**Hand-over note: two-pen flatbed recorder**

I spent Tuesday with a group of materials-testing laboratories. They run their own instruments and pay for the repairs. They need a bench X-Y recorder that draws two voltages against a third on a sheet that lies still.

**Drawing**
- It takes A3 and A4 sheets. Both pens reach a common area of at least 340 x 225 mm.
- The pens pass each other freely, with their tips no more than 5 mm apart along X.
- Each axis does 800 mm/s and gets there within 0.05 s.
- The trace is within 1 mm of true anywhere.
- Nothing that holds the sheet may stand above it.
- The pens lift at least 2 mm, also when the power fails.

**Connections**
- There are three inputs, from 2 mV/cm to 2 V/cm. Their commons may sit at different potentials.
- Their leads have 4 mm plugs at 19 mm spacing.
- Their rigs work the pens through a 24-way micro-ribbon plug.
- Mains is 230 V, by an ordinary IEC C13 cord.

**Bench and upkeep**
- It fits within 620 x 450 x 145 mm, and one person carries it: 15 kg at most.
- It works indoors at 10 to 35 °C, eight hours a day, with some dust.
- It has to pass IEC 61010-1. Hands will be near it while it moves, so fingers must not reach the electrical contacts.
- Their technician changes the fuse and trims the channels without opening the case. He reaches the circuit boards with hand tools, without taking the moving parts off.

**Business**
We expect 300 a year. Works cost should stay under 1,500 euros.

We have our own machine shop, sheet-metal and paint lines, and electronics assembly. Regular suppliers cover castings, mouldings, extrusions, printed parts, springs, gears, rubber and cable work.

---

**What the brief comes down to**

800 mm/s in 0.05 s is 16 m/s². The bridge arm with all that is fixed to it comes to about 0.7 kg by my estimate, and two pen carriages add 0.04 kg. The X motor's rotor and gears feel like another 0.16 kg. X therefore needs 0.9 x 16 = 14 N plus friction. The pens weigh only 3 g each, so the arm decides the drives.

**Getting two pens past each other**

1. **One carriage above the other.** Carriages on opposite flanks of the arm would put the tips at least its 43.7 mm width apart, against 5 mm allowed. I stack them on two pairs of 4 mm rods, at heights of 84 and 109 mm. The outer holder bridges the inner pen, and the tips stand 4 mm apart.

2. **One frame lifts both pens.** A bail runs along the arm, so one solenoid serves every pen position. A spring lifts and the solenoid lowers, so a power failure raises the pens. At the top of the lift the spring still gives 0.33 N/mm x 8.6 mm = 2.8 N, against about 2 N of weight, leaf springs and friction. A welded tube stiffens the bail against twist.

**Moving a light arm quickly**

3. **All motors stay in the case.** Two Y motors on the arm would add 0.27 kg and raise the X force to about 19 N. With fixed motors, the Y cables need 18 pulleys and run longer. Both Y cables return through a floating block that moves half as far as the arm, the other way. X motion then leaves Y unchanged.

4. **One rod and one wheel.** Two rods would have to be parallel within the bushings' play. I use a 10 mm hardened rod at the rear and an acetal wheel on the front wall's ledge. The whole 7 N of the arm at mid-span would sag the rod by 0.15 mm at most, which the pens' leaf springs follow. The rod's length is 384 travel + 70 truck + 12 buffers + 36 brackets = 502 mm, which fits the 556 mm case.

5. **The arm is pulled at the rear only.** At the brief's acceleration, its yaw moment is at most 0.74 kg x 16 m/s² x 0.181 m = 2.1 N m. The bushings' centres are 44 mm apart, so each takes 49 N.

6. **Drives.**

| | X | Each Y |
|---|---|---|
| Motor | 24 V, 20 W | 24 V, 12 W |
| Gear teeth | 18:72 | 22:68 |
| Capstan | 20 mm | 16 mm |
| Rated / peak force | 14.5 / 27 N | 8.4 / 15 N |
| Volts at 800 mm/s, rated current | 17.5 | 17.4 |

   The X peak is 84 mN m x 4 / 10.35 mm, less a sixth for losses. A spring holds 42 N in the X cable's long strand, which leaves 42 - 27 = 15 N in the short one at the peak. A 48 N spring puts 12 N in each Y strand. The Y peak takes off half of 15 N, so 4.5 N remains.

**Knowing where the pen is**

7. **Sliding potentiometers.** Encoders would need counting and conversion electronics in an analog instrument, against the cost aim. Each wiper sits on the moving part, so gear play and cable stretch stay inside the loop. A shelf in the arm beam keeps fingers from the Y tracks.

8. **Squareness.** Two dowels 30 mm apart set the arm on its truck. Their play gives 0.02 / 30 x 321 = 0.21 mm at the farthest pen tip. The bushings add 0.03 / 70 x 328 = 0.14 mm.

**Holding paper with nothing on top**

9. **Electrostatic hold.** Suction needs a pump and a drilled bed. Two interleaved electrodes at 600 V lie under a 0.1 mm polyester film, fed through 10 megohms.

**Three signals with different commons**

10. Three isolated 18 V windings feed three servo boards and their preamplifiers. A fourth feeds the pen lift and paper hold. Each range switch has twelve steps, from 1 mV/cm to 5 V/cm.

11. Live leads to the front switch and to the sink's cut-out are double-insulated. Three earth studs bond the connector box, tray and control chassis.

12. Twelve Darlington transistors share one finned sink. The arm held by a hand costs (24 - 5) V x 1.13 A = 21 W. The current limits alone wouldn't stop the drives if the sink overheated, so a thermal cut-out on the sink opens the transformer's live lead. It stays open until the technician unplugs the mains, takes the bed off and presses its button. The transformer draws 160 VA / 230 V = 0.7 A at full load, and the contact is rated for 10 A.

**Making 300 a year without moulds**

- **Extruded aluminium:** long walls, rails, corner posts, terminal strip, heat sink and arm beam. Their long constant sections carry ledges and screw ports.
- **Laser-cut and bent sheet:** bearers, tray, covers, control chassis and bail. The laser cuts outlines, slots and vents without press tools.
- **Milled aluminium:** heads, truck, brackets, motor blocks and corner caps. Related bores are reamed in one set-up. The truck is 7075, the rest 6061.
- **Milled acetal:** pen carriages, which slide on their rods.
- **Turned:** pins, capstans, pulleys and gear blanks. The gears are then hobbed.
- **Nylon powder printing:** pen holders. Moulds for two intricate pieces would weigh on 300 a year.
- **Bought:** motors, bearings, rods, potentiometer tracks, transformer, thermal cut-out, solenoid, switches, terminals and pens.

**Cables**

- A ten-core flat cable rolls on a shelf behind the rear bearer. It carries the Y wipers' signals and the solenoid's current.
- The X track is fixed and has its own lead.

**Order of assembly**

1. Screw the three drives to the rear bearer. Add the tray, floating block, idler, and the rod with its truck and brackets.
2. Add the front bearer, heat sink, boards, thermal cut-out and transformer.
3. Fit the bed, and screw it from below.
4. Set the finished arm on its dowels, string the cables and set their springs. With a temporary rail under the arm's wheel, the drives can now run in the open.
5. Add the right end plate, the long walls and the left end.
6. Lower in the controls. Fit the bottom cover and feet, trim the channels and push in the pens.

For service, the bottom cover comes off with six screws and the four feet. Four more screws and one plug free the bed, which lifts at the left and slides out under the arm.

**Check against the brief**

- Sheets: met; the writing surface beside the label is 435 x 334 mm.
- Common area: met, 376 x 255 mm.
- Pens pass, tips within 5 mm: met, 4 mm. The second trace is offset by that much.
- Speed and 0.05 s: met by calculation. X needs 14 N plus friction, against 27 N for half a second. Each Y feels like about 0.13 kg with its rotor, so it needs 2 N plus friction, against 8.4 N.
- Trace within 1 mm: to be tested. Play at the truck takes 0.35 mm; the carriages' play and the tracks' linearity come on top. That leaves them 0.65 mm, so the tracks' linearity has to be specified before release.
- Nothing above the sheet: met. The hold on damp paper is to be tested.
- Lift of 2 mm: met by geometry. At the outer pen, (2.1 - 0.7) x 33 / 17 = 2.7 mm. Twist at the front end is to be tested.
- Lift on power failure: met by calculation, with 0.8 N to spare.
- Input ranges and separate commons: provided for; to be tested.
- Plugs, remote socket and mains inlet: met, with 4 mm posts at 19 mm, 24 ways and a C14 inlet.
- Size: met, 560 x 408 x 128 mm over screw heads and terminals.
- Mass: met by estimate, 13 kg.
- Temperature, dust and daily duty: to be tested.
- IEC 61010-1: to be tested. If the heat sink overheats while the axes are held, the thermal cut-out switches the drives off and doesn't switch them back on by itself; the heat test still has to settle its temperature, and whether it trips in time when only the arm is held. Finger access: met at the arm, where the gaps beside the shelf are under 10 mm, against a 12 mm test finger; to be tested through the 14 mm slot behind the bed, which lets that finger in and needs a guard if it reaches a contact.
- Fuse and trimming from outside: met; the fuse is in the left end's recess, and the bottom cover has a hole under each of the nine trimmers. Boards reached with the arm in place: met, from above with the bed out, and the preamplifiers from below.
- Cost: not costed; a priced parts list has to be set against the 1,500 euros before release. Extrusions, bent sheet, printed holders and potentiometers serve it.

**Weak spots still open**

- The 0.7 mm X cable bends round a 13 mm idler, only 19 times its diameter, so it is a wearing part. Its life at eight hours a day has yet to be worked out, and may call for a larger idler.
- The slots beside the bed have no seals, so dust can reach the tracks. They need brush strips, which aren't in the model yet.
- The sink's fins lie horizontally, which hinders rising air. All three axes held at once would give about 48 W, and that needs a heat test, which also has to settle the cut-out's temperature. The cut-out sits between the Y transistors, 135 mm from the middle of the X ones, so it reads low when only the arm is held. The test has to include that case; if the cut-out trips too late, the X transistors need one of their own.

design.py (build123d, millimetres) builds the pieces and their assembly, and ends with product, the parts list, where each made piece names the folder of its shop programs. Its other words: bodies: what moves as one, the first standing still; joins: how the copies of a body hold; joints: a tree, each at 0 in the pose drawn; stops: copies that meet at the end of a range; couples: gears, screws, belts and cables; followers: pushed along until they touch; springs: their two ends; cables: drawn only; order: each copy with the way it comes from, and how far; show: about six seconds of the product at work; bends: pressed aside as the other moves; yearly: how many are made in a year; spec: the ratings, loads, sizes and flows of such a product; drives: what moves each axis; tools: tool points with their payload. Part 1 of 4:

FILE: design.py
"""Analog X-Y flatbed recorder, A3, with two pens.

Three fixed servomotors move a bridge arm and its two pen carriages by steel cables.
Pieces of the arm are drawn about the arm's middle in x; y and z are those of the case.
"""
import math

from build123d import *


X, Y, Z = Vector(1, 0, 0), Vector(0, 1, 0), Vector(0, 0, 1)
UP = (Align.CENTER, Align.CENTER, Align.MIN)
CUT = Mode.SUBTRACT
PITCH = {2: 0.4, 2.5: 0.45, 3: 0.5, 4: 0.7, 6: 1}
CLEAR = {2: 2.4, 2.5: 2.9, 3: 3.4, 4: 4.5, 6: 6.6}
COUNTERBORE, KEY_HOLE, TRIM_HOLE = 6, 6.5, 6  # for the heads of M3, their key, and a trimming tool
CLINCH_HOLE = {2.5: 4.2, 3: 4.2, 4: 5.4}  # self-clinching nuts
LEAD_IN = 0.3  # chamfer on the mouth of a seat
SIDES = (1, -1)

# Case
HALF_L, HALF_W = 278, 204
BASE = 10  # height of the feet
SEAM, RIM = 73, 116
WALL = 2
CORNER_L, CORNER_BACK = 19, 5
RAIL_END, RAIL_IN = HALF_L - CORNER_L, 189
END_IN, END_HALF = HALF_L - WALL, HALF_W - CORNER_BACK
SEAM_H, SEAM_DEEP = 1.2, 1.5
GROOVE_Z, GROOVE_Y = (107, 114), 196
BEVEL = 4
TONGUE_Y = 191.5  # locates a rail on its wall
CAP_SCREW = (197.5, 96)  # y, z
CAP_SLOT_W, CAP_FLOOR, CAP_BEVEL, CAP_END_BEVEL = 6, 4.5, 3.5, 8
MID_Z = (BASE + SEAM) / 2
PORT_Y, PORT_DZ, PORT_R = 195, 26, 3.1  # screw ports of the lower walls
RAIL_SCREWS_X = (-225, -75, 75, 225)
REAR_LEDGE, FRONT_LEDGE = 183, 169
POST_IN, POST_LEG_Y, POST_LEG_T = 183, 172, 4
STUD_Y, STUD_DZ, STUD_HOLE, WALL_SCREW_DZ = 177.5, 24, 3.1, 16  # pins of the left end plate, screws of the right one
STUD_PIN, STUD_SHANK, STUD_SEAT = (3, 8), 3.58, 3.5  # diameter and length; the serrated shank, and its hole
FLOOR_T, FLOOR_RIB = 1, 4
FLOOR_TOP = BASE + FLOOR_T
FLOOR_SCREWS = [(x, s * y) for s in SIDES for x, y in ((-150, 189), (150, 189), (0, 141))]
FOOT_X = 257
RIGHT_END_TOP = 107
RECESS_Y, RECESS_TOP = (-28, 128), 34
BOX_SCREW_Y, BOX_SCREW_Z = 67, 59

# Chassis and bed
BEARER_SCREW_Y, BEARER_SCREW_Z = 141, (17, 43)
BEARER_Y, BEARER_T, BEARER_FLANGE = 152, 2, 19
BEARER_TABS = ((-268, -246), (-25, 25), (246, 268))
BED_X, BED_Y, BED_TAB_GAP = (-274, 188), (-165, 169), 0.5
FILM_T, HOLD_T, HOLD_END, BED_T = 0.1, 0.8, 204, 3
HOLD_Z = SEAM - FILM_T - HOLD_T
BED_Z = HOLD_Z - BED_T
BED_SCREWS_X = (-235, 180)  # driven from below, beyond the ends of the tray
PAPER_X, PAPER_Y, PAPER_T = (-261, 159), (-152, 158), 0.2
LABEL_X, LABEL_Y, LABEL_T = (161, 188), (-163, -34), 0.25
TRAY_X, TRAY_Z, TRAY_T, TRAY_RIM = (-165, 130), 17, 2, 34
TRAY_TOP = TRAY_Z + TRAY_T
TRAY_SCREWS_X, TRAY_SCREW_Z = (-125, -15, 115), 27
VENT_L, VENT_W, VENT_STEP = 30, 4, 12
BOX_BACK, BOX_TOP, BOX_T = -236, 45.5, 1.5
INLET_Y, FUSE_Y, EARTH_Y, GROMMET_Y, MAINS_Z = 0, 36, 62, 86, 26
PLUG_H, INLET_WALL_W, INLET_WALL_LOW = 24, 52, 7.5  # the grip of an IEC 60320 C13 plug, and the wall that reaches down round the inlet
INLET_Z = RECESS_TOP - PLUG_H / 2 - 0.5
INLET_HOLE, INLET_PITCH = (27.6, 20), 40  # IEC 60320 C14
FUSE_HOLE, FUSE_FLAT = 12.5, 5.4
TRAY_EARTH, PANEL_EARTH = (-150, -14), (228, -172)
MAINS_D, MAINS_Y, MAINS_RUNS_Z = 2.8, -146.5, (52, 48)  # the double-insulated live leads to the switch and back
SADDLES_X, MAINS_SLOT = (-165, -90, 0, 75, 150, 212), (237, sum(MAINS_RUNS_Z) / 2)
REMOTE, REMOTE_PITCH, REMOTE_LUG = Vector(-266, 76, 30), 60, 3

# Control housing
PARTITION_X, PARTITION_LOW, PARTITION_SEAM = 192, 79, 14
PARTITION_SCREWS_Y, PARTITION_SCREW_Z = (50, -43, -176), 91.5
PANEL_Z, PANEL_T, PANEL_REAR, PANEL_RIGHT = 113, 1, 95, 269.5
CONTROL_TOP = PANEL_Z - PANEL_T
CONTROL_UNDER = CONTROL_TOP - WALL
INSIDE_Y = RAIL_IN - 0.2
CHANNELS_Y = [46 - 80 * k for k in range(3)]
KNOB_X, KNOB_DY = 210, 19
RANGE_KNOB, ZERO_KNOB = (16.5, 13, 12.5), (12, 9.5, 10.5)  # skirt, grip, height
RANGE_STEPS, TICK_R = 12, (9.5, 11.5)
BUTTONS, BUTTON_LUG = ((210, 89.5), (231, 89.5)), 8
STRIP_X, STRIP_BEVEL = 253.5, 7.5
TERMINAL_X, TERMINAL_PITCH, TERMINAL_DY = 263, 19, 4
TERMINALS_Y = [y + TERMINAL_DY + k * TERMINAL_PITCH for y in CHANNELS_Y for k in (1, 0, -1)]
ROCKER_Y, ROCKER_HOLE = -177, (13.3, 19.6)
STRIP_SCREWS_Y, HOOD_SCREWS_Y, END_SCREW_Z = (-150, -32, 85), (112, 172), 100
HOOD_BEVEL, BUSH_HOLE = 9, 6.2

# Boards: length, width, and where their sockets stand
PCB_T, PCB_INSET, PCB_HOLE, STANDOFF_D, STANDOFF_H = 1.6, 4, 3.2, 4.2, 8
PCB_Z = TRAY_Z + STANDOFF_H
PREAMP_SIZE, PREAMP_X, CONTROL_DEEP = (52, 66), 227, 14
PREAMP_AT = [(PREAMP_X, y) for y in CHANNELS_Y]
PREAMP_HOLES = [(21, s * 28) for s in SIDES]
PREAMP_SOCKETS, SPAN_TRIMMER = {"input": (21, 8), "servo": (21, -10)}, (-15, 3)
PREAMP_Z = CONTROL_UNDER - CONTROL_DEEP - PCB_T
SHIELD_T, SHIELD_GAP, SHIELD_H = 0.5, 7.5, 19
SERVO_SIZE, SERVO_AT = (84, 82), [(x, 64) for x in (-110, -20, 70)]
SERVO_SOCKETS = {"winding": (-25, -35), "preamp": (-4, -36), "track": (17, -36), "motor": (37, 18)}
SERVO_TRIMMERS = {"gain": (33, -17), "damping": (33, -27)}
SUPPLY_SIZE, SUPPLY_AT = (80, 60), (15, -85)
SUPPLY_SOCKETS = {"winding": (-34, 0), "solenoid": (-20, 25), "remote": (0, 25), "buttons": (20, 25), "hold": (35, 0)}
HV_SIZE, HV_AT = (56, 44), (96, -85)
HV_SOCKETS = {"in": (-23, 0), "out": (22, 0)}
HOLD_SOCKET = (199, 60)  # under the sheet, beyond the end of the bed plate
SINK_X, SINK_Y, SINK_H, SINK_T, SINK_FIN = (-152, 112), 106, 38, 4, 16
SINK_SCREWS_X, TAB_HOLE_Z, TAB_T, LEADS_Y = (-140, -65, 100), PCB_Z + PCB_T + 17.5, 1.3, 3.15
TRANSISTORS_X = [-9 + 12 * k for k in range(4)]
TABS_X = [x + u for x, _ in SERVO_AT for u in TRANSISTORS_X]
CUTOUT_X, CUTOUT_PITCH, CUTOUT_EAR_T, CUTOUT_TAB, CUTOUT_HIGH = -56, 24, 1, 5, 19  # the thermal cut-out, midway between two rows of transistors
CUTOUT_SCREWS_X = [CUTOUT_X + s * CUTOUT_PITCH / 2 for s in SIDES]
TOROID_AT, TOROID_D, TOROID_H = (-95, -75), 110, 42

# Pulleys: 683 bearings on shoulder pins
CORD_D, X_CORD_D, PULLEY_R, PULLEY_OD, PULLEY_W, GROOVE_R = 0.5, 0.7, 6.5, 14, 3.6, 0.75
RING_BORE, RING_OD, RING_W, SPACER_L, PULLEY_BORE, PULLEY_LIP = 3, 7, 3, 1.5, 6.92, 6.2
PULLEY_Z = (RING_W / 2 - PULLEY_W, RING_W / 2)
STACK_STEP = RING_W + SPACER_L
FIRST_PLANE = SPACER_L + RING_W / 2
PIN_HEAD, PIN_TAIL, PIN_HOLE = (4.4, 1), (2.52, 4), (2.5, 5)  # diameter and length
WHEEL_D, WHEEL_BREAK, POST_BREAK, POST_THREAD_L = 18, 0.5, 0.3, 9

# Drives: x of the capstan, side of the motor, teeth of pinion and gear, capstan diameter, motor length
MODULE, BACKLASH, CENTRES, DRIVE_Z = 0.5, 0.05, 22.5, 30.5
DRIVES = {"X": (245, -1, 18, 72, 20, 58), "Y1": (-214, 1, 22, 68, 16, 44), "Y2": (178, -1, 22, 68, 16, 44)}
BLOCK_X, BLOCK_W, BLOCK_T = (-17, 43), 35, 11
BLOCK_SCREWS = ((-12, 0), (38, 13), (38, -13))
MOTOR_D, MOTOR_PILOT, MOTOR_SHAFT, MOTOR_SCREW_R = 30, 13, 3, 11
ARMATURE_D, ARMATURE_IN = 14, 8
SHAFT_D, SHAFT_Z, CLIP_GROOVE = 6, (-2, 25), (4, 0.75)
SEAT_D, SEAT_L, LIP_D = 15, 10, 12  # two 696 bearings
NOSE_D, GEAR_BORE, GEAR_Z = 8.5, 12, (12.5, 16.5)
PINION_HUB, PINION_Z, GRUB_Z = 7.5, (5.5, 12, 17), 8.5
Y_BARREL, X_BARREL, FLANGE_T, FLANGE_H, X_NECK_D = (17.3, 25.2), (27.5, 35.7), 0.8, 1.25, 14

# X guide and cable room
ARM_X, X_LIMITS, OVERTRAVEL = -25, (-195, 185), 2  # the inputs drive each axis between its limits; its buffers stand so much further out
X_RANGE = (X_LIMITS[0] - OVERTRAVEL, X_LIMITS[1] + OVERTRAVEL)
ROD_D, ROD_Y, ROD_Z, BUSH_D, BUSH_L = 10, 189.5, 52, 17, 26
TRUCK_X, TRUCK_Y, TRUCK_Z = (-12, 58), (178.5, 200), (41.5, 63.5)
NECK_Y, PAD_X, PAD_Z = 182, -19, (74.5, 86)
PAD_DOWELS, PAD_DOWEL, PAD_DOWEL_HOLES = [(s * 15, 182) for s in SIDES], (2.5, 10), (2.48, 2.52)  # diameter and length; holes in truck and head
KEEL_X, KEEL_Y, KEEL_LOW, X_WIPER = (-2, 34), 196.8, 28.5, (16, 33)
X_POST, X_CORD_Y, LUG_REACH = (53, 35), 183.5, 3  # x and z of the X cable's post, and its lug's reach round it
X_SPRING_WIRE, X_SPRING_OD, X_SPRING_FREE, X_SPRING_L = 1.1, 7.5, 42.5, 60.5  # lengths inside the eyes
LOOP_R, LOOP_SLEEVE = 2, (1.6, 4)  # the cable's loop in the spring's eye, and its sleeve
TRUCK_PIN_Z = 60.5
END_PIN_Z = TRUCK_PIN_Z - 2 * PULLEY_R
FLOAT_PIN_Z = END_PIN_Z - 2 * PULLEY_R
X_BUFFER_L, BRACKET_W = 6, 18
BRACKETS_X = [ARM_X + u + end + s * (X_BUFFER_L + BRACKET_W / 2) for u, end, s in zip(TRUCK_X, X_RANGE, (-1, 1))]
BRACKET_SCREW_DX, BRACKET_SCREW_Z, BRACKET_TOP, BRACKET_BACK = 5, 59.5, 63, 198
ANGLE_Y, ANGLE_Z, ANGLE_SIZE, ANGLE_T, ANGLE_SCREW_Y = 189, 23, (10, 15), 2, 194.5  # the rail of the X track
ANGLE_X = (BRACKETS_X[0] - BRACKET_W / 2, BRACKETS_X[1] + BRACKET_W / 2)
IDLER_X, IDLER_Z, IDLER_POST_D = -249, X_POST[1] - PULLEY_R, 14
IDLER_POST_L = X_CORD_Y - FIRST_PLANE - BEARER_Y
FLOAT_L, FLOAT_Y, FLOAT_Z, FLOAT_PIN_DX = 32, (156, 168), (21, 48), 8.5
FLOAT_RODS_Z, FLOAT_ROD_Y, GUIDE_W, GUIDE_SCREW_Z = (26, 43), 162, 10, 37.5
FLOAT_STOPS, FLOAT_BORE, FLOAT_BUSH_L = (-98, 103), 5.5, 6
GUIDES_X = [ARM_X + stop + s * (FLOAT_L + GUIDE_W) / 2 for stop, s in zip(FLOAT_STOPS, (-1, 1))]
FORK_X, FORK_Y, FORK_Z, FORK_RANGE = 204, (163.5, 178), (45, 57), (-1, 6)  # x of its pulleys; it slides along x
FORK_BACK = (FORK_X + PULLEY_OD / 2 + 1, BRACKETS_X[1] - BRACKET_W / 2 - FORK_RANGE[1])
PULL_Y, PULL_LUG_Y = FLOAT_Y[1] + FIRST_PLANE + STACK_STEP / 2, 169.2  # midway between the planes of the Y cables
FORK_PIN, FORK_PIN_Z, FORK_PIN_HOLES = (3, 24), 53.5, (2.98, 3.05)  # diameter and length; holes in fork and bracket
Y_SPRING_WIRE, Y_SPRING_OD, Y_SPRING_COILS, Y_SPRING_FREE, Y_SPRING_L, Y_SPRING_WASHER = 1.1, 8.5, 10, 30.5, 17.5, 0.8
X_TRACK_L, Y_TRACK_L, TRACK_W, TRACK_T = 410, 280, 8, 1.6
DUCT_X, DUCT_Z, DUCT_T, DUCT_SCREWS_X, DUCT_SCREW_Z = (-200, 40), 49, 1, (-190, -80, 30), 57
FLAT_Y, FLAT_ANCHOR_X, LEAD_X, LEAD_SCREW_Y = 161, 25, 41, 181
WEB_SLOT, WEB_SLOT_SIZE = (56, 56), (26, 10)
FLAT_CORES, FLAT_PITCH, FLAT_T = 10, 1, 0.9
FLAT_CORES_Y = [FLAT_Y + (k - (FLAT_CORES - 1) / 2) * FLAT_PITCH for k in range(FLAT_CORES)]

# Arm
ARM_HALF, ARM_TOP, ARM_T, ARM_Y = 19.5, 118, 1.2, (-169, 186)
FLANK_X, FLANK_Z, NOSE_LOW = 24.2, 109, 93
HEAD_X, HEAD_Z = (-ARM_HALF, 18), (79, ARM_TOP - ARM_T)
BEAM_Z = HEAD_Z[0] - ARM_T
REAR_FACE, FRONT_FACE, HEAD_POCKET, SPINE_X, NOSE_GAP = 148, -153, (156, 178), 12.5, 2
SHELF_T, SHELF_X, SHELF_Y = 1.5, (0, 22), (FRONT_FACE + 1, REAR_FACE - 3)
COVER_SCREWS = [(s * 15, y) for y in (182, -162) for s in SIDES]
COVER_HOLES, COVER_HOLE_D = ((-6, -141), (8, 164)), 5
REAR_BEAM_SCREWS, FRONT_BEAM_SCREWS = ((-12, 152), (7, 152), (15.25, 169)), ((-10, -159), (7, -159))
HEAD_SCREWS, HEAD_SCREW_Z = [(9 * k, 182) for k in (-1, 0, 1)], 92
Y_ROD_D, ROD_SEAT, Y_RODS_X, Y_RODS_Z, Y_ROD_IN = 4, 4.02, (0, 14.5), (84, 109), 5
GRUB_L, GRUB_KEY_HOLE, GRUBS_Y = 3, 3, (REAR_FACE + 3, FRONT_FACE - 3)  # the M2.5 set screws of the 4 mm rods
CORD_Z = sum(Y_RODS_Z) / 2
CORDS_X = (SPINE_X - FIRST_PLANE - STACK_STEP, SPINE_X - FIRST_PLANE)
TRUCK_PINS_X = (CORDS_X[0] - PULLEY_R, CORDS_X[1] + PULLEY_R)
HEAD_PINS, FRONT_PIN_Y = ((164, CORD_Z - 2 * PULLEY_R), (170.5, CORD_Z)), -160
WHEEL_X, WHEEL_Z = 7, SEAM + WHEEL_D / 2
KEEPER_T, KEEPER_X, KEEPER_GAP, KEEPER_HOOK = 0.8, (-15, 12), 0.8, 7
Y_LIMITS, Y_BUFFER_L, PENS_Y = (-130, 125), 10, (-3, 40)
Y_RANGE = (Y_LIMITS[0] - OVERTRAVEL, Y_LIMITS[1] + OVERTRAVEL)
CARRIAGE_X, CARRIAGE_L, CARRIAGE_H, CARRIAGE_BORE = (-9, 17), 22, 8, 4.03
PIVOT_X, DOWEL_D, PIVOT_HOLE, HOLDER_BORE, HOLDER_BUSH = -6, 2, 1.96, 3.2, (3, 2.02, 3)  # the bushes' diameter, bore and length
PIVOT_SPRING_WIRE, PIVOT_SPRING_OD, PIVOT_SPRING_COILS, PIVOT_SPRING_FREE, PIVOT_POCKET = 0.3, 3.2, 7, 8.2, (3.5, 5)
BARS_X, STOP_T, STOP_GAP, HOLDER_UP, HEEL_LOW = (-16, -12.5), 2, 0.3, 7, 4.5  # a holder's two bars, and the carriage's tongue between them
HEEL = STOP_T / 2 * math.cos(math.radians(HOLDER_UP)) + (PIVOT_X - BARS_X[0]) * math.sin(math.radians(HOLDER_UP))
WIPER_Z, WIPER_HOLE_X, WIPER_TIP = 7.5, -2, 10
X_TRACK_X = ARM_X + sum(X_LIMITS) / 2 + X_WIPER[0] - WIPER_HOLE_X + WIPER_TIP
X_LEAD = (X_TRACK_X + X_TRACK_L / 2 + 0.5, X_WIPER[1] - TRACK_W / 2 - 0.5)  # x and z where its lead passes through the rail
Y_TRACKS = [(sum(Y_LIMITS) / 2 + s * WIPER_TIP, z + s * WIPER_Z) for s, z in zip(SIDES, Y_RODS_Z)]  # y and z of the middle of each wiper's travel
POST_D, POST_L, POST_FLANGE = 3.6, 3, (5.6, 0.6)
LEAF_T, LEAF_W, LEAF_X, LEAF_PRESS = 0.25, 6, (-15.5, 8), (0.4, 0.55)
CHEEK_Y, JAWS_X, JAW_TOPS, JAW_TAB = (11.2, 14.2), ((-36, -29), (-44.6, -38)), (28.4, 31.8), (4, 1.6)  # tops above the nibs
PIVOT_SPRING_L = PIVOT_POCKET[1] + CHEEK_Y[0] - CARRIAGE_L / 2
PEN_TIPS_X, PEN_LEAN, PEN_H, PEN_T, PEN_TIP_Y = (-35, -39), (6, -6), 28, 6, -9
PEN_RIB, PEN_PINCH = (3, 1.5, 4.5), (0.2, 0.7)  # width, stand-out and height of the V ribs, and how far each spreads its cheek
GROOVE_MOUTH, PEN_KEY = (5.4, 2.3, 1.5), (1.5, 3)  # width, depth and height of the flare; the notch in one corner of a pen
BAIL_X, BAIL_T, BAIL_TOP, BAIL_KNEE = -22, 1, 113.5, 88.5
LEDGE_L, LEDGE_ANGLE, LEDGE_END = 9.5, 50, 136
WINDOW_Y, WINDOW_Z = (-160, 143), (94, 110)
BAIL_GAPS, BAIL_END_PLAY = (0.45, 0.7), 0.5  # under the inner and the outer holder with the pens down, and to each head
TUBE_D, TUBE_WALL, TUBE_Y, TUBE_ALONG = 6, 1, (-150, 134), 5.7  # under the ledge, so far down its slope
BAIL_ROD_D, BAIL_ROD_Y = 2.5, (-166, 145)
BAIL_PIVOT, BAIL_BORE, BAIL_PIN, BAIL_ARM_W, BAIL_RETURN, BAIL_TAB_Z = (15.5, 97.5), 2.05, (6, 1.8), 7, 6, 85.8  # the pins' length and stand-out
SOLENOID, SOLENOID_SIZE, SOLENOID_STROKE = Vector(-28.5, 165, 95), (14, 20, 21), 2.4
SOLENOID_SCREWS_Y, SOLENOID_SCREW_Z, SEAT_T = (152, 182), 100, 1
SPRING_WIRE, SPRING_OD, SPRING_COILS, SPRING_FREE = 0.4, 5, 7, 18
SPRING_L = BAIL_TAB_Z - BEAM_Z - SEAT_T


# ---------------------------------------------------------------- features

def outline(points):
    """A sketch through the points; a third number rounds that corner."""
    with BuildSketch() as shape:
        Polygon(*[p[:2] for p in points], align=None)
        for u, v, radius in (p for p in points if len(p) == 3):
            fillet(shape.vertices().sort_by_distance((u, v, 0))[0], radius)
    return shape.sketch


def prism(axis, sketch, span, mode=Mode.ADD):
    """Extrudes a sketch over span: drawn in y, z for X, in x, z for Y, and in x, y for Z."""
    plane = Plane.YZ if axis == X else Plane.XZ if axis == Y else Plane.XY
    extrude(Pos(axis * span[0]) * (plane * sketch), span[1] - span[0], dir=axis, mode=mode)


def block(x, y, z, mode=Mode.ADD):
    """A box between the limits."""
    with Locations(tuple(sum(span) / 2 for span in (x, y, z))):
        Box(*(abs(b - a) for a, b in (x, y, z)), mode=mode)


def rounds(spots, way, d, length, mode=Mode.ADD):
    """Cylinders that start at the spots and run along way."""
    with Locations(*[Plane(spot, z_dir=way) for spot in spots]):
        Cylinder(d / 2, length, align=UP, mode=mode)


def holes(spots, way, d, depth):
    rounds(spots, way, d, depth, CUT)


def seats(spots, way, d, depth):
    """Reamed holes with a lead-in."""
    holes(spots, way, d, depth)
    with Locations(*[Plane(spot, z_dir=way) for spot in spots]):
        Cone(d / 2 + LEAD_IN, d / 2, LEAD_IN, align=UP, mode=CUT)


def blind_taps(spots, way, thread, depth):
    """Blind threads, each with its core hole two pitches deeper."""
    holes(spots, way, thread, depth)
    holes(spots, way, thread - PITCH[thread], depth + 2 * PITCH[thread])


def slots(spots, length, width, turn=0):
    with BuildSketch() as shape:
        with Locations(*spots):
            SlotOverall(length, width, rotation=turn)
    return shape.sketch


def folded(line, t):
    """The section of a sheet that lies left of the line, bent at a radius of one thickness."""
    spots = [Vector(p) for p in line]
    lefts = [Z.cross(b - a).normalized() for a, b in zip(spots, spots[1:])]
    near, far = [line[0]], [tuple(spots[0] + lefts[0] * t)[:2]]
    for spot, a, b in zip(spots[1:], lefts, lefts[1:]):
        inner = spot + (a + b) * (t / (1 + a.dot(b)))
        radii = (2 * t, t) if a.cross(b).Z > 0 else (t, 2 * t)
        near.append((spot.X, spot.Y, radii[0]))
        far.append((inner.X, inner.Y, radii[1]))
    return outline(near + [line[-1], tuple(spots[-1] + lefts[-1] * t)[:2]] + far[::-1])


def turned(points, mode=Mode.ADD):
    """Revolves a half section of radii and heights about z."""
    revolve(Plane.XZ * outline(points), Axis.Z, mode=mode)


def screw_port(centre, way):
    """A C-shaped port for an M3 tap, open over 60 degrees toward way."""
    with Locations(Location(centre, way)):
        Circle(PORT_R)
        Circle((3 - PITCH[3]) / 2, mode=CUT)
        Polygon((0, 0), (3.2, -1.85), (3.2, 1.85), align=None, mode=CUT)


def about(middle, size):
    return middle - size / 2, middle + size / 2


def corners(size):
    """The four mounting holes of a board."""
    return [(a * (size[0] / 2 - PCB_INSET), b * (size[1] / 2 - PCB_INSET)) for a in SIDES for b in SIDES]


def gear_outline(teeth):
    """Involute teeth of 20 degrees, one of them on +x."""
    pitch, angle = MODULE * teeth / 2, math.radians(20)
    base, tip, root = pitch * math.cos(angle), pitch + MODULE, pitch - 1.25 * MODULE
    involute = lambda r: math.tan(a := math.acos(min(base / r, 1))) - a
    half = lambda r: (math.pi * MODULE / 2 - BACKLASH) / (2 * pitch) + involute(pitch) - involute(r)
    spot = lambda r, a: (r * math.cos(a), r * math.sin(a))
    flare = 0.3 * MODULE
    foot = half(root + flare) + flare / root
    with BuildSketch() as shape:
        with BuildLine():
            for k in range(teeth):
                mid, step = 2 * math.pi * k / teeth, 2 * math.pi / teeth
                rise, fall = ([spot(r, mid + s * half(r)) for r in (root + flare, pitch, tip)] for s in (-1, 1))
                Line(spot(root, mid - foot), rise[0])
                ThreePointArc(*rise)
                Line(rise[2], fall[2])
                ThreePointArc(*fall[::-1])
                Polyline(fall[0], spot(root, mid + foot), spot(root, mid + step - foot))
        make_face()
    return shape.sketch


# ---------------------------------------------------------------- case

def make_upper_rail():
    skin = HALF_W - WALL
    with BuildSketch() as section:
        add(outline([(RAIL_IN, SEAM), (HALF_W - SEAM_DEEP, SEAM), (HALF_W - SEAM_DEEP, SEAM + SEAM_H), (HALF_W, SEAM + SEAM_H),
                     (HALF_W, RIM - BEVEL, 2), (skin, RIM - 1.4, 2), (GROOVE_Y, RIM, 4), (RAIL_IN, RIM, 0.5), (RAIL_IN, GROOVE_Z[1]),
                     (GROOVE_Y, GROOVE_Z[1], 0.5), (GROOVE_Y, GROOVE_Z[0], 0.5), (RAIL_IN, GROOVE_Z[0], 0.5)]))
        add(outline([(RAIL_IN + WALL, SEAM + 3, 0.5), (skin, SEAM + 3, 0.5), (skin, RIM - BEVEL - 0.7), (skin - 1.2, RIM - 3.2), (GROOVE_Y + WALL, RIM - 2.5, 0.5),
                     (GROOVE_Y + WALL, GROOVE_Z[0] - WALL, 1), (RAIL_IN + WALL, GROOVE_Z[0] - WALL, 0.5)]), mode=CUT)
        with Locations((skin - 1, CAP_SCREW[1])):
            Rectangle(3, 2.5)
        screw_port(CAP_SCREW, 180)
        with Locations((TONGUE_Y, SEAM)):
            Rectangle(2, 2.4, mode=CUT)
    with BuildPart() as rail:
        prism(X, section.sketch, (-RAIL_END, RAIL_END))
        for s in SIDES:
            holes([(s * RAIL_END, *CAP_SCREW)], X * -s, 3, 10)
        holes([(x, PORT_Y, SEAM) for x in RAIL_SCREWS_X], Z, 3, 3)
    return rail.part


def lower_wall(ledge):
    """A long wall whose top flange reaches in to ledge."""
    skin, top, low, rib = HALF_W - WALL, SEAM - WALL, FLOOR_TOP + WALL, FLOOR_TOP + FLOOR_RIB
    with BuildSketch() as section:
        add(outline([(ledge, SEAM, 0.4), (ledge, top, 0.4), (skin, top, 1), (skin, low, 1), (PORT_Y - 2, low), (PORT_Y - 2, rib), (185, rib, 0.4), (185, FLOOR_TOP), (skin, FLOOR_TOP),
                     (skin, BASE), (HALF_W, BASE, 0.5), (HALF_W, SEAM, 0.5)]))
        with Locations((TONGUE_Y, SEAM)):
            Rectangle(1.6, 2)
        for s in SIDES:
            with Locations((PORT_Y, MID_Z + s * (PORT_DZ + WALL))):
                Rectangle(1.5 * PORT_R, 2 * WALL)
            screw_port((PORT_Y, MID_Z + s * PORT_DZ), -90 * s)
    with BuildPart() as wall:
        prism(X, section.sketch, (-RAIL_END, RAIL_END))
        for s in SIDES:
            holes([(s * RAIL_END, PORT_Y, MID_Z + k * PORT_DZ) for k in SIDES], X * -s, 3, 10)
        holes([(x, PORT_Y, FLOOR_TOP) for x in RAIL_SCREWS_X], Z, KEY_HOLE, top - FLOOR_TOP)
        holes([(x, PORT_Y, top) for x in RAIL_SCREWS_X], Z, CLEAR[3], WALL)
        holes([(x, y, FLOOR_TOP) for x, y in FLOOR_SCREWS if y > BEARER_Y], Z, 3, FLOOR_RIB)
    return wall.part


def make_rear_wall():
    return lower_wall(REAR_LEDGE)


def make_front_wall():
    """Its ledge is the track of the arm's wheel."""
    return lower_wall(FRONT_LEDGE)


def make_corner_post():
    """Alike at both ends, so that it fits all four corners. The origin is the outer edge of the wall's end."""
    length, inner, leg = END_IN - RAIL_END, POST_IN - HALF_W, POST_LEG_Y - HALF_W
    with BuildPart() as post:
        prism(Z, outline([(0, 0, 0.5), (length, -CORNER_BACK * length / CORNER_L), (length, leg), (length - POST_LEG_T, leg, 0.5),
                          (length - POST_LEG_T, inner, 1), (0, inner, 0.5)]), about(0, SEAM - BASE))
        holes([(length, PORT_Y - HALF_W, s * PORT_DZ) for s in SIDES], -X, CLEAR[3], length)
        holes([(length, PORT_Y - HALF_W, s * PORT_DZ) for s in SIDES], -X, COUNTERBORE, length - 4)
        for d, dz in ((STUD_HOLE, STUD_DZ), (3, WALL_SCREW_DZ)):
            holes([(length, STUD_Y - HALF_W, s * dz) for s in SIDES], -X, d, POST_LEG_T)
    return post.part


def make_corner_cap():
    """The origin is on the seam, at the outer edge of the rail's end."""
    inner, high, y, z = RAIL_IN - HALF_W, RIM - SEAM, CAP_SCREW[0] - HALF_W, CAP_SCREW[1] - SEAM
    plan = lambda less: outline([(0, -less), (CORNER_L, -CORNER_BACK - less), (CORNER_L, inner), (0, inner)])
    with BuildPart() as cap:
        prism(Z, plan(0), (SEAM_H, high))
        top = cap.edges().group_by(Axis.Z)[-1]
        chamfer(top.sort_by(Axis.Y)[-1], CAP_BEVEL)
        prism(Y, outline([(CORNER_L - CAP_END_BEVEL, high), (CORNER_L, high), (CORNER_L, high - CAP_END_BEVEL)]), (inner, 0), CUT)
        prism(Z, plan(SEAM_DEEP), (0, SEAM_H))
        prism(X, slots([(y + 6, z)], 12 + CAP_SLOT_W, CAP_SLOT_W), (CAP_FLOOR, CORNER_L), CUT)
        holes([(0, y, z)], X, CLEAR[3], CAP_FLOOR)
    return cap.part


def make_corner_cap_mirrored():
    with BuildPart() as cap:
        add(mirror(make_corner_cap(), Plane.YZ, mode=Mode.PRIVATE))
    return cap.part


def end_plate_holes(d, dz):
    """For the screws of the bearers, and for what holds the corner posts."""
    holes([(0, s * BEARER_SCREW_Y, z) for s in SIDES for z in BEARER_SCREW_Z], X, CLEAR[4], WALL)
    holes([(0, s * STUD_Y, MID_Z + k * dz) for s in SIDES for k in SIDES], X, d, WALL)


def make_left_end_plate():
    """Goes on last; its four pins locate and hold the long walls."""
    a, b = RECESS_Y
    with BuildPart() as plate:
        prism(X, outline([(-END_HALF, BASE), (a, BASE, 1), (a, RECESS_TOP, 3), (b, RECESS_TOP, 3), (b, BASE, 1), (END_HALF, BASE),
                          (END_HALF, SEAM), (-END_HALF, SEAM)]), (0, WALL))
        end_plate_holes(STUD_SEAT, STUD_DZ)
        holes([(0, s * BOX_SCREW_Y, BOX_SCREW_Z) for s in SIDES], X, CLEAR[2.5], WALL)
    return plate.part


def make_right_end_plate():
    half = [(END_HALF, BASE), (END_HALF, SEAM), (INSIDE_Y, SEAM), (INSIDE_Y, RIGHT_END_TOP)]
    with BuildPart() as plate:
        prism(X, outline(half + [(-y, z) for y, z in half[::-1]]), (0, WALL))
        end_plate_holes(CLEAR[3], WALL_SCREW_DZ)
        holes([(0, y, END_SCREW_Z) for y in STRIP_SCREWS_Y + HOOD_SCREWS_Y], X, CLEAR[3], WALL)
    return plate.part


def vent_row(x0, count, y):
    return [(x0 + k * VENT_STEP, y) for k in range(count)]


def trimmers(boards, *spots):
    return [(x + a, y + b) for x, y in boards for a, b in spots]


def make_bottom_cover():
    """Vented, and with a hole under each of the nine trimmers."""
    gap = 0.3
    x, y = END_IN - gap, HALF_W - WALL - gap
    corner = [(x, POST_LEG_Y - gap), (x - POST_LEG_T, POST_LEG_Y - gap), (x - POST_LEG_T, POST_IN - gap), (RAIL_END - gap, POST_IN - gap), (RAIL_END - gap, y)]
    half = corner + [(-a, b) for a, b in corner[::-1]]
    with BuildPart() as cover:
        prism(Z, outline(half + [(-a, -b) for a, b in half]), (0, FLOOR_T))
        block((-HALF_L, BOX_BACK - BOX_T), (RECESS_Y[0] - BOX_T, RECESS_Y[1] + BOX_T), (0, FLOOR_T), CUT)
        block((-HALF_L, BOX_BACK + gap), about(INLET_Y, INLET_WALL_W + 2 * gap), (0, FLOOR_T), CUT)
        prism(Z, slots([p for row in (-110, -70, 15, 100) for p in vent_row(-150, 23, row)], VENT_L, VENT_W, 90), (0, FLOOR_T), CUT)
        holes([(a, b, 0) for a, b in FLOOR_SCREWS], Z, CLEAR[3], FLOOR_T)
        holes([(*p, 0) for p in trimmers(SERVO_AT, *SERVO_TRIMMERS.values()) + trimmers(PREAMP_AT, SPAN_TRIMMER)], Z, TRIM_HOLE, FLOOR_T)
        holes([(a * FOOT_X, b * BEARER_SCREW_Y, 0) for a in SIDES for b in SIDES], Z, CLEAR[4], FLOOR_T)
    return cover.part


def make_connector_box():
    """The roof and the three walls of the recess that holds the mains inlet, the fuse and the remote socket."""
    t, (a, b), low = BOX_T, RECESS_Y, FLOOR_TOP + 0.2
    with BuildPart() as box:
        prism(Y, folded([(-END_IN, BOX_SCREW_Z + 7), (-END_IN, BOX_TOP - t), (BOX_BACK - t, BOX_TOP - t), (BOX_BACK - t, low)], t), (a, b))
        prism(X, folded([(b + 2 * t, low), (b + 2 * t, BOX_TOP), (a - 2 * t, BOX_TOP), (a - 2 * t, low)], t), (-END_IN + 2 * t, BOX_BACK - 2 * t))
        block((-END_IN, -END_IN + t), (-BOX_SCREW_Y - 8, a), about(BOX_SCREW_Z, 14))
        block((BOX_BACK - t, BOX_BACK), about(INLET_Y, INLET_WALL_W), (INLET_WALL_LOW, low))
        block((BOX_BACK - t, BOX_BACK), about(INLET_Y, INLET_HOLE[0]), about(INLET_Z, INLET_HOLE[1]), CUT)
        holes([(BOX_BACK, INLET_Y + s * INLET_PITCH / 2, INLET_Z) for s in SIDES], -X, CLINCH_HOLE[3], t)
        holes([(BOX_BACK, FUSE_Y, MAINS_Z)], -X, FUSE_HOLE, t)
        block((BOX_BACK - t, BOX_BACK), about(FUSE_Y, FUSE_HOLE), (MAINS_Z + FUSE_FLAT, MAINS_Z + FUSE_HOLE / 2 + 1))
        holes([(BOX_BACK, EARTH_Y, MAINS_Z)], -X, 4, t)
        holes([(BOX_BACK, GROMMET_Y, MAINS_Z)], -X, 7, t)
        holes([(-END_IN, s * BOX_SCREW_Y, BOX_SCREW_Z) for s in SIDES], X, CLINCH_HOLE[2.5], t)
        holes([(REMOTE.X, REMOTE.Y + s * REMOTE_PITCH / 2, BOX_TOP) for s in SIDES], -Z, CLINCH_HOLE[3], t)
    return box.part


# ---------------------------------------------------------------- chassis and bed

def bearer():
    """A steel channel with flanges for the bed, the end plates and the feet."""
    t, web, lip = BEARER_T, (BEARER_Y - BEARER_T, BEARER_Y), BEARER_Y - BEARER_FLANGE
    prism(Z, folded([(END_IN, lip), (END_IN, BEARER_Y), (-END_IN, BEARER_Y), (-END_IN, lip)], t), (FLOOR_TOP, BED_Z - 3 * t))
    prism(X, folded([(BEARER_Y, MID_Z), (BEARER_Y, BED_Z), (lip, BED_Z)], t), about(0, 2 * (END_IN - 3 * t)))
    for a, b in BEARER_TABS:
        block((a - t, b + t), web, (FLOOR_TOP, FLOOR_TOP + 2.5 * t), CUT)
        prism(X, folded([(lip, FLOOR_TOP), (BEARER_Y, FLOOR_TOP), (BEARER_Y, MID_Z)], t), (a, b))
    for s in SIDES:
        holes([(s * END_IN, BEARER_SCREW_Y, z) for z in BEARER_SCREW_Z], X * -s, CLINCH_HOLE[4], t)
    holes([(s * FOOT_X, BEARER_SCREW_Y, FLOOR_TOP) for s in SIDES], Z, CLINCH_HOLE[4], t)
    holes([(0, BEARER_SCREW_Y, FLOOR_TOP)], Z, CLINCH_HOLE[3], t)


def make_front_bearer():
    """Drawn like the rear one, and turned round in the case."""
    with BuildPart() as beam:
        bearer()
        holes([(-x, BEARER_SCREW_Y, BED_Z) for x in BED_SCREWS_X], -Z, CLEAR[2.5], BEARER_T)
        holes([(-x, BEARER_Y, TRAY_SCREW_Z) for x in TRAY_SCREWS_X], -Y, CLEAR[4], BEARER_T)
        prism(Y, slots([(-MAINS_SLOT[0], MAINS_SLOT[1])], *WEB_SLOT_SIZE), (BEARER_Y - BEARER_T, BEARER_Y), CUT)
    return beam.part


def make_rear_bearer():
    """Carries the three drives and the whole cable room."""
    t, web = BEARER_T, (BEARER_Y - BEARER_T, BEARER_Y)
    with BuildPart() as beam:
        bearer()
        holes([(x, BEARER_SCREW_Y, BED_Z) for x in BED_SCREWS_X], -Z, CLEAR[2.5], t)
        holes([(x, BEARER_Y, TRAY_SCREW_Z) for x in TRAY_SCREWS_X], -Y, CLEAR[4], t)
        holes([(x, BEARER_Y, DUCT_SCREW_Z) for x in DUCT_SCREWS_X], -Y, 2, t)
        for x, side, *_ in DRIVES.values():
            holes([(x + side * CENTRES, BEARER_Y, DRIVE_Z)], -Y, MOTOR_D + 1, t)
            prism(Y, slots([(x + side * LIP_D / 2, DRIVE_Z)], 2 * LIP_D, LIP_D), web, CUT)
            holes([(x + side * a, BEARER_Y, DRIVE_Z + b) for a, b in BLOCK_SCREWS], -Y, CLEAR[3], t)
        holes([(x, BEARER_Y, GUIDE_SCREW_Z) for x in GUIDES_X], -Y, CLEAR[3], t)
        holes([(x + s * BRACKET_SCREW_DX, BEARER_Y, BRACKET_SCREW_Z) for x in BRACKETS_X for s in SIDES], -Y, CLEAR[3], t)
        prism(Y, slots([(IDLER_X, IDLER_Z)], 11, CLEAR[4]), web, CUT)  # the idler's post slides here, to stretch the X cable's spring to its length
        prism(Y, slots([WEB_SLOT], *WEB_SLOT_SIZE), web, CUT)
    return beam.part


def board_posts():
    boards = [(SERVO_SIZE, at) for at in SERVO_AT] + [(SUPPLY_SIZE, SUPPLY_AT), (HV_SIZE, HV_AT)]
    return [(x + a, y + b) for size, (x, y) in boards for a, b in corners(size)]


def make_chassis_tray():
    t, y, (a, b) = TRAY_T, BEARER_Y - BEARER_T, TRAY_X
    with BuildPart() as tray:
        prism(X, folded([(-y, TRAY_RIM), (-y, TRAY_Z), (y, TRAY_Z), (y, TRAY_RIM)], t), TRAY_X)
        prism(Y, folded([(a - 2 * t, TRAY_RIM - 4), (a - 2 * t, TRAY_Z), (b + 2 * t, TRAY_Z), (b + 2 * t, TRAY_RIM - 4)], t), about(0, 2 * (y - 2 * t)))
        for s in SIDES:
            holes([(x, s * y, TRAY_SCREW_Z) for x in TRAY_SCREWS_X], Y * -s, CLINCH_HOLE[4], t)
        holes([(*p, TRAY_Z) for p in board_posts()], Z, STANDOFF_D, t)
        holes([(x, SINK_Y + SINK_FIN - 2, TRAY_Z) for x in SINK_SCREWS_X], Z, CLEAR[3], t)
        holes([(*TOROID_AT, TRAY_Z)], Z, CLEAR[6], t)
        holes([(*TRAY_EARTH, TRAY_Z)], Z, 4, t)
        holes([(*p, TRAY_Z) for p in trimmers(SERVO_AT, *SERVO_TRIMMERS.values())], Z, TRIM_HOLE, t)
        prism(Z, slots(vent_row(-138, 22, 4), VENT_L, VENT_W, 90), (TRAY_Z, TRAY_TOP), CUT)
    return tray.part


def make_bed_plate():
    """With its four screws out, it lifts at the left end and slides out under the arm, which bares the boards. A tab closes the front left corner."""
    with BuildPart() as bed:
        block(BED_X, BED_Y, (0, BED_T))
        block((POST_LEG_T - END_IN + BED_TAB_GAP, -RAIL_END - BED_TAB_GAP), (BED_TAB_GAP - POST_IN, BED_Y[0]), (0, BED_T))
        fillet(bed.edges().filter_by(Axis.Z), 1)
        holes([(x, s * BEARER_SCREW_Y, 0) for x in BED_SCREWS_X for s in SIDES], Z, 2.5, BED_T)
    return bed.part


def make_hold_down_sheet():
    """A thin laminate with two interleaved electrodes, which hold the sheet by their charge."""
    with BuildPart() as sheet:
        block((BED_X[0], HOLD_END), BED_Y, (0, HOLD_T))
    return sheet.part


def make_cover_film():
    """The writing surface: self-adhesive polyester, which insulates the electrodes and levels them."""
    with BuildPart() as film:
        block((BED_X[0], HOLD_END), BED_Y, (0, FILM_T))
    return film.part


def make_label():
    with BuildPart() as label:
        block(LABEL_X, LABEL_Y, (0, LABEL_T))
        fillet(label.edges().filter_by(Axis.Z), 1)
    return label.part


def make_heat_sink():
    with BuildSketch() as section:
        Rectangle(SINK_T, SINK_H, align=Align.MIN)
        Rectangle(SINK_T + SINK_FIN, SINK_T, align=Align.MIN)
        with Locations(*[(SINK_T + SINK_FIN / 2 - 1, SINK_H - 1 - 8 * k) for k in range(4)]):
            SlotOverall(SINK_FIN + 2, 2)
    with BuildPart() as sink:
        prism(X, section.sketch, SINK_X)
        holes([(x, SINK_FIN - 2, 0) for x in SINK_SCREWS_X], Z, 3, SINK_T)
        holes([(x, 0, TAB_HOLE_Z - TRAY_TOP) for x in TABS_X + CUTOUT_SCREWS_X], Y, 3, SINK_T)
    return sink.part


def bare_board(size, spots):
    with BuildPart() as board:
        Box(*size, PCB_T, align=UP)
        holes([(*p, 0) for p in spots], Z, PCB_HOLE, PCB_T)
    return board.part


def make_servo_board():
    return bare_board(SERVO_SIZE, corners(SERVO_SIZE))


def make_supply_board():
    return bare_board(SUPPLY_SIZE, corners(SUPPLY_SIZE))


def make_high_voltage_board():
    return bare_board(HV_SIZE, corners(HV_SIZE))


def make_preamplifier_board():
    return bare_board(PREAMP_SIZE, PREAMP_HOLES)


# ---------------------------------------------------------------- control housing

def make_plain_cover():
    """Covers the rear of the housing; its left flange runs forward to the seam as part of the partition."""
    wall = (PARTITION_X, PARTITION_X + WALL)
    with BuildPart() as cover:
        prism(Y, folded([(END_IN, END_SCREW_Z - 6), (END_IN, RIM - HOOD_BEVEL), (END_IN - HOOD_BEVEL, RIM), (PARTITION_X, RIM), (PARTITION_X, PARTITION_LOW)], WALL), (PANEL_REAR, INSIDE_Y))
        block(wall, (PARTITION_SEAM + 0.3, PANEL_REAR), (PARTITION_LOW, RIM - 2.5 * WALL))
        block(wall, (PARTITION_SEAM + 0.3, PANEL_REAR - WALL), (PARTITION_LOW, CONTROL_TOP - 0.5))
        block(wall, (REAR_LEDGE, INSIDE_Y), (SEAM, PARTITION_LOW))  # a leg on the rear wall's ledge
        holes([(PARTITION_X, PARTITION_SCREWS_Y[0], PARTITION_SCREW_Z)], X, CLEAR[2.5], WALL)
        holes([(END_IN, y, END_SCREW_Z) for y in HOOD_SCREWS_Y], -X, CLINCH_HOLE[3], WALL)
    return cover.part


def make_partition():
    with BuildPart() as wall:
        block((0, WALL), (-INSIDE_Y, PARTITION_SEAM - 0.3), (PARTITION_LOW, CONTROL_TOP - 0.5))
        block((0, WALL), (-INSIDE_Y, -FRONT_LEDGE - 4), (SEAM, PARTITION_LOW))  # a leg on the front wall's ledge
        holes([(0, y, PARTITION_SCREW_Z) for y in PARTITION_SCREWS_Y[1:]], X, CLEAR[2.5], WALL)
    return wall.part


def control_holes(z, t):
    """What passes through both the panel and the chassis under it."""
    holes([(KNOB_X, y + s * KNOB_DY, z) for y in CHANNELS_Y for s in SIDES], Z, BUSH_HOLE, t)
    holes([(TERMINAL_X, y, z) for y in TERMINALS_Y], Z, BUSH_HOLE, t)
    holes([(*p, z) for p in BUTTONS], Z, 4.2, t)
    block((STRIP_X + 2, HALF_L), (-RAIL_IN, ROCKER_Y + 12), (z, z + t), CUT)


def make_control_chassis():
    left = PARTITION_X + WALL
    with BuildPart() as chassis:
        prism(Y, folded([(PANEL_RIGHT, CONTROL_TOP), (left, CONTROL_TOP), (left, PARTITION_SCREW_Z - 7)], WALL), (-INSIDE_Y, PANEL_REAR - 0.3))
        control_holes(CONTROL_UNDER, WALL)
        holes([(x + BUTTON_LUG, y, CONTROL_UNDER) for x, y in BUTTONS], Z, 2, WALL)
        holes([(PREAMP_X + a, y + b, CONTROL_UNDER) for y in CHANNELS_Y for a, b in PREAMP_HOLES], Z, STANDOFF_D, WALL)
        holes([(*PANEL_EARTH, CONTROL_UNDER)], Z, 4, WALL)
        holes([(left, y, PARTITION_SCREW_Z) for y in PARTITION_SCREWS_Y], X, CLINCH_HOLE[2.5], WALL)
    return chassis.part


def range_ticks():
    """Start and end of the tick at each step of the three range switches."""
    turns = [math.radians(360 * (k + 0.5) / RANGE_STEPS - 90) for k in range(RANGE_STEPS)]
    return [[(KNOB_X + r * math.cos(a), y - KNOB_DY + r * math.sin(a)) for r in TICK_R] for y in CHANNELS_Y for a in turns]


def make_control_panel():
    with BuildSketch() as ticks:
        for a, b in range_ticks():
            with Locations((Vector(a) + Vector(b)) / 2):
                Rectangle(TICK_R[1] - TICK_R[0], 0.2, rotation=math.degrees(math.atan2(b[1] - a[1], b[0] - a[0])))
    with BuildPart() as panel:
        block((PARTITION_X, PANEL_RIGHT), (-INSIDE_Y, PANEL_REAR - 0.3), (0, PANEL_T))
        control_holes(0, PANEL_T)
        prism(Z, ticks.sketch, (PANEL_T - 0.3, PANEL_T), CUT)
    return panel.part


def rocker_window():
    with BuildSketch() as window:
        with Locations((TERMINAL_X, ROCKER_Y)):
            RectangleRounded(*ROCKER_HOLE, 1.1)
    return window.sketch


def make_terminal_strip():
    lip, low, step = END_IN - 4, END_SCREW_Z - 4, RIGHT_END_TOP + 0.1
    with BuildPart() as strip:
        prism(Y, outline([(STRIP_X, PANEL_Z), (STRIP_X, RIM, 0.4), (HALF_L - STRIP_BEVEL, RIM, 1), (HALF_L, RIM - STRIP_BEVEL, 1), (HALF_L, step), (END_IN, step),
                          (END_IN, low, 0.4), (lip, low, 0.4), (lip, PANEL_Z - 2), (lip - 2, PANEL_Z)]), (-INSIDE_Y, PANEL_REAR - 0.3))
        holes([(TERMINAL_X, y, PANEL_Z) for y in TERMINALS_Y], Z, BUSH_HOLE, RIM - PANEL_Z)
        holes([(END_IN, y, END_SCREW_Z) for y in STRIP_SCREWS_Y], -X, 3, END_IN - lip)
        prism(Z, rocker_window(), (PANEL_Z, RIM), CUT)
    return strip.part


def make_guard_shield():
    y = PREAMP_SIZE[1] / 2 + 2
    with BuildPart() as shield:
        prism(X, folded([(-y, SHIELD_H), (-y, 0), (y, 0), (y, SHIELD_H)], SHIELD_T), about(0, PREAMP_SIZE[0] + 2))
        holes([(*p, 0) for p in PREAMP_HOLES], Z, CLEAR[3], SHIELD_T)
        holes([(*SPAN_TRIMMER, 0)], Z, TRIM_HOLE, SHIELD_T)
    return shield.part

# ---------------------------------------------------------------- drives; z runs along the capstan from the bearer's face

def make_motor_block():
    with BuildPart() as body:
        block(BLOCK_X, about(0, BLOCK_W), (0, BLOCK_T))
        fillet(body.edges().filter_by(Axis.Z), 3)
        holes([(0, 0, 0)], Z, LIP_D, BLOCK_T)
        seats([(0, 0, 0)], Z, SEAT_D, SEAT_L)
        seats([(CENTRES, 0, 0)], Z, MOTOR_PILOT, BLOCK_T)
        holes([(CENTRES, s * MOTOR_SCREW_R, 0) for s in SIDES], Z, CLEAR[3], BLOCK_T)
        holes([(*p, 0) for p in BLOCK_SCREWS], Z, 3, BLOCK_T)
    return body.part


def shaft_contours():
    """The bearings' journal and the capstan's seat, each from its own end."""
    (low, high), journal, tight, step = SHAFT_Z, SHAFT_D / 2 + 0.002, SHAFT_D / 2 + 0.015, SEAT_L + 0.2
    return [(journal - 0.3, low), (journal, low + 0.3), (journal, step)], [(tight - 0.4, high), (tight, high - 0.4), (tight, step)]


def make_capstan_shaft():
    """Pressed into the capstan; a circlip DIN 6799 holds it in the bearings."""
    (journal, seat), (groove, wide) = shaft_contours(), CLIP_GROOVE
    with BuildPart() as shaft:
        turned([(0, SHAFT_Z[0]), *journal, *seat[::-1], (0, SHAFT_Z[1])])
        turned([(groove / 2, -wide), (SHAFT_D, -wide), (SHAFT_D, 0), (groove / 2, 0)], CUT)
    return shaft.part


def capstan_contour(d, barrel):
    """From the nose that bears on the inner ring, over the gear's knurled seat, to the barrel between its flanges."""
    nose, seat, rim = NOSE_D / 2, GEAR_BORE / 2 + 0.02, d / 2 + FLANGE_H
    a, b = barrel
    neck = [(X_NECK_D / 2, GEAR_Z[1]), (X_NECK_D / 2, a - FLANGE_T)] if barrel == X_BARREL else []
    return [(nose, SEAT_L), (nose, GEAR_Z[0]), (seat - 0.3, GEAR_Z[0]), (seat, GEAR_Z[0] + 0.3), (seat, GEAR_Z[1]), *neck,
            (rim, a - FLANGE_T), (rim, a), (d / 2, a), (d / 2, b), (rim, b), (rim, b + FLANGE_T)]


def capstan(d, barrel):
    with BuildPart() as drum:
        turned([(0, SEAT_L), *capstan_contour(d, barrel), (0, barrel[1] + FLANGE_T)])
        seats([(0, 0, SEAT_L)], Z, SHAFT_D, barrel[1] + FLANGE_T - SEAT_L)
    return drum.part


def make_x_capstan():
    return capstan(DRIVES["X"][4], X_BARREL)


def make_y_capstan():
    return capstan(DRIVES["Y1"][4], Y_BARREL)


def gear(teeth):
    with BuildPart() as wheel:
        prism(Z, gear_outline(teeth), GEAR_Z)
        seats([(0, 0, GEAR_Z[1])], -Z, GEAR_BORE, GEAR_Z[1] - GEAR_Z[0])
    return wheel.part


def make_x_gear():
    return gear(DRIVES["X"][3])


def make_y_gear():
    return gear(DRIVES["Y1"][3])


def pinion(teeth):
    with BuildPart() as wheel:
        prism(Z, gear_outline(teeth), PINION_Z[1:])
        rounds([(0, 0, PINION_Z[0])], Z, PINION_HUB, PINION_Z[1] - PINION_Z[0])
        seats([(0, 0, PINION_Z[0])], Z, MOTOR_SHAFT, PINION_Z[2] - PINION_Z[0])
        holes([(0, 0, GRUB_Z)], X, 2, PINION_HUB)
    return wheel.part


def make_x_pinion():
    return pinion(DRIVES["X"][2])


def make_y_pinion():
    return pinion(DRIVES["Y1"][2])


# ---------------------------------------------------------------- cable room

def ring_seat():
    """The outer ring of a 683 bearing is pressed in as far as a lip."""
    seats([(0, 0, PULLEY_Z[1])], -Z, PULLEY_BORE, RING_W)
    Hole(PULLEY_LIP / 2)


def make_pulley():
    with BuildPart() as pulley:
        rounds([(0, 0, PULLEY_Z[0])], Z, PULLEY_OD, PULLEY_W)
        Torus(PULLEY_R - CORD_D / 2 + GROOVE_R, GROOVE_R, mode=CUT)
        ring_seat()
    return pulley.part


def make_wheel():
    with BuildPart() as wheel:
        rounds([(0, 0, PULLEY_Z[0])], Z, WHEEL_D, PULLEY_W)
        chamfer(wheel.edges().filter_by(GeomType.CIRCLE), WHEEL_BREAK)
        ring_seat()
    return wheel.part


def pin_contour(count):
    """From the pressed tail over the seat of count bearings to the head."""
    tail, long, seat = PIN_TAIL[0] / 2, PIN_TAIL[1], count * STACK_STEP
    return [(tail - 0.25, -long), (tail, 0.25 - long), (tail, 0), (RING_BORE / 2, 0), (RING_BORE / 2, seat), (PIN_HEAD[0] / 2, seat), (PIN_HEAD[0] / 2, seat + PIN_HEAD[1])]


def shoulder_pin(count):
    contour = pin_contour(count)
    with BuildPart() as pin:
        turned([(0, contour[0][1]), *contour, (0, contour[-1][1])])
    return pin.part


def make_long_pin():
    return shoulder_pin(2)


def make_short_pin():
    return shoulder_pin(1)


def make_idler_post():
    with BuildPart() as post:
        Cylinder(IDLER_POST_D / 2, IDLER_POST_L, align=UP)
        chamfer(post.edges().filter_by(GeomType.CIRCLE), POST_BREAK)
        blind_taps([(0, 0, 0)], Z, 4, POST_THREAD_L)
        holes([(0, 0, IDLER_POST_L)], -Z, *PIN_HOLE)
    return post.part


def bracket(face):
    """Holds one end of the X rod, and on its leg one end of the X track's rail."""
    under, low, leg, foot = END_PIN_Z + PULLEY_OD / 2 + 1, ROD_Z - 9, ANGLE_Y + ANGLE_T, ANGLE_Z + ANGLE_T
    prism(X, outline([(BEARER_Y, under), (face, under, 3.2), (face, low), (leg, low, 3.2), (leg, foot, 1), (BRACKET_BACK, foot), (BRACKET_BACK, BRACKET_TOP, 1),
                      (TRUCK_Y[0] + 6, BRACKET_TOP, 5), (TRUCK_Y[0] - 4, BRACKET_TOP + 2, 5), (BEARER_Y, BRACKET_TOP + 2)]), about(0, BRACKET_W))
    seats([(BRACKET_W / 2, ROD_Y, ROD_Z)], -X, ROD_D, BRACKET_W)
    holes([(0, ROD_Y, BRACKET_TOP)], -Z, 4, BRACKET_TOP - ROD_Z)
    blind_taps([(s * BRACKET_SCREW_DX, BEARER_Y, BRACKET_SCREW_Z) for s in SIDES], Y, 3, 9)
    blind_taps([(0, ANGLE_SCREW_Y, foot)], Z, 3, 7)


def make_rod_bracket():
    """The left one carries the two pulleys that turn the first Y cable back."""
    with BuildPart() as part:
        bracket(TRUCK_Y[0])
        holes([(0, TRUCK_Y[0], END_PIN_Z)], Y, *PIN_HOLE)
    return part.part


def make_tension_bracket():
    """The right one guides the tension fork, and is the seat of its spring."""
    with BuildPart() as part:
        bracket(PULL_LUG_Y)
        holes([(BRACKET_W / 2, PULL_Y, END_PIN_Z)], -X, CLEAR[3], BRACKET_W)
        holes([(BRACKET_W / 2, PULL_Y, FORK_PIN_Z)], -X, FORK_PIN_HOLES[1], BRACKET_W)
    return part.part


def make_tension_fork():
    """Carries the two pulleys that turn the second Y cable back; through the floating block it tensions the first one too."""
    with BuildPart() as fork:
        block((FORK_X - 4.5, FORK_BACK[1]), (FORK_Y[0], FLOAT_Y[1]), FORK_Z)
        block(FORK_BACK, FORK_Y, FORK_Z)
        holes([(FORK_X, FLOAT_Y[1], END_PIN_Z)], -Y, *PIN_HOLE)
        for d, z in ((3, END_PIN_Z), (FORK_PIN_HOLES[0], FORK_PIN_Z)):
            holes([(FORK_BACK[1], PULL_Y, z)], -X, d, FORK_BACK[1] - FORK_BACK[0])
    return fork.part


def make_tension_spring():
    """Pulls the fork with 48 N, 12 N on each strand; 37 N are left when the cables have stretched by 0.25 per cent."""
    # Its coils are drawn as their envelope
    return make_tube(Y_SPRING_OD, Y_SPRING_OD - 2 * Y_SPRING_WIRE, Y_SPRING_L)
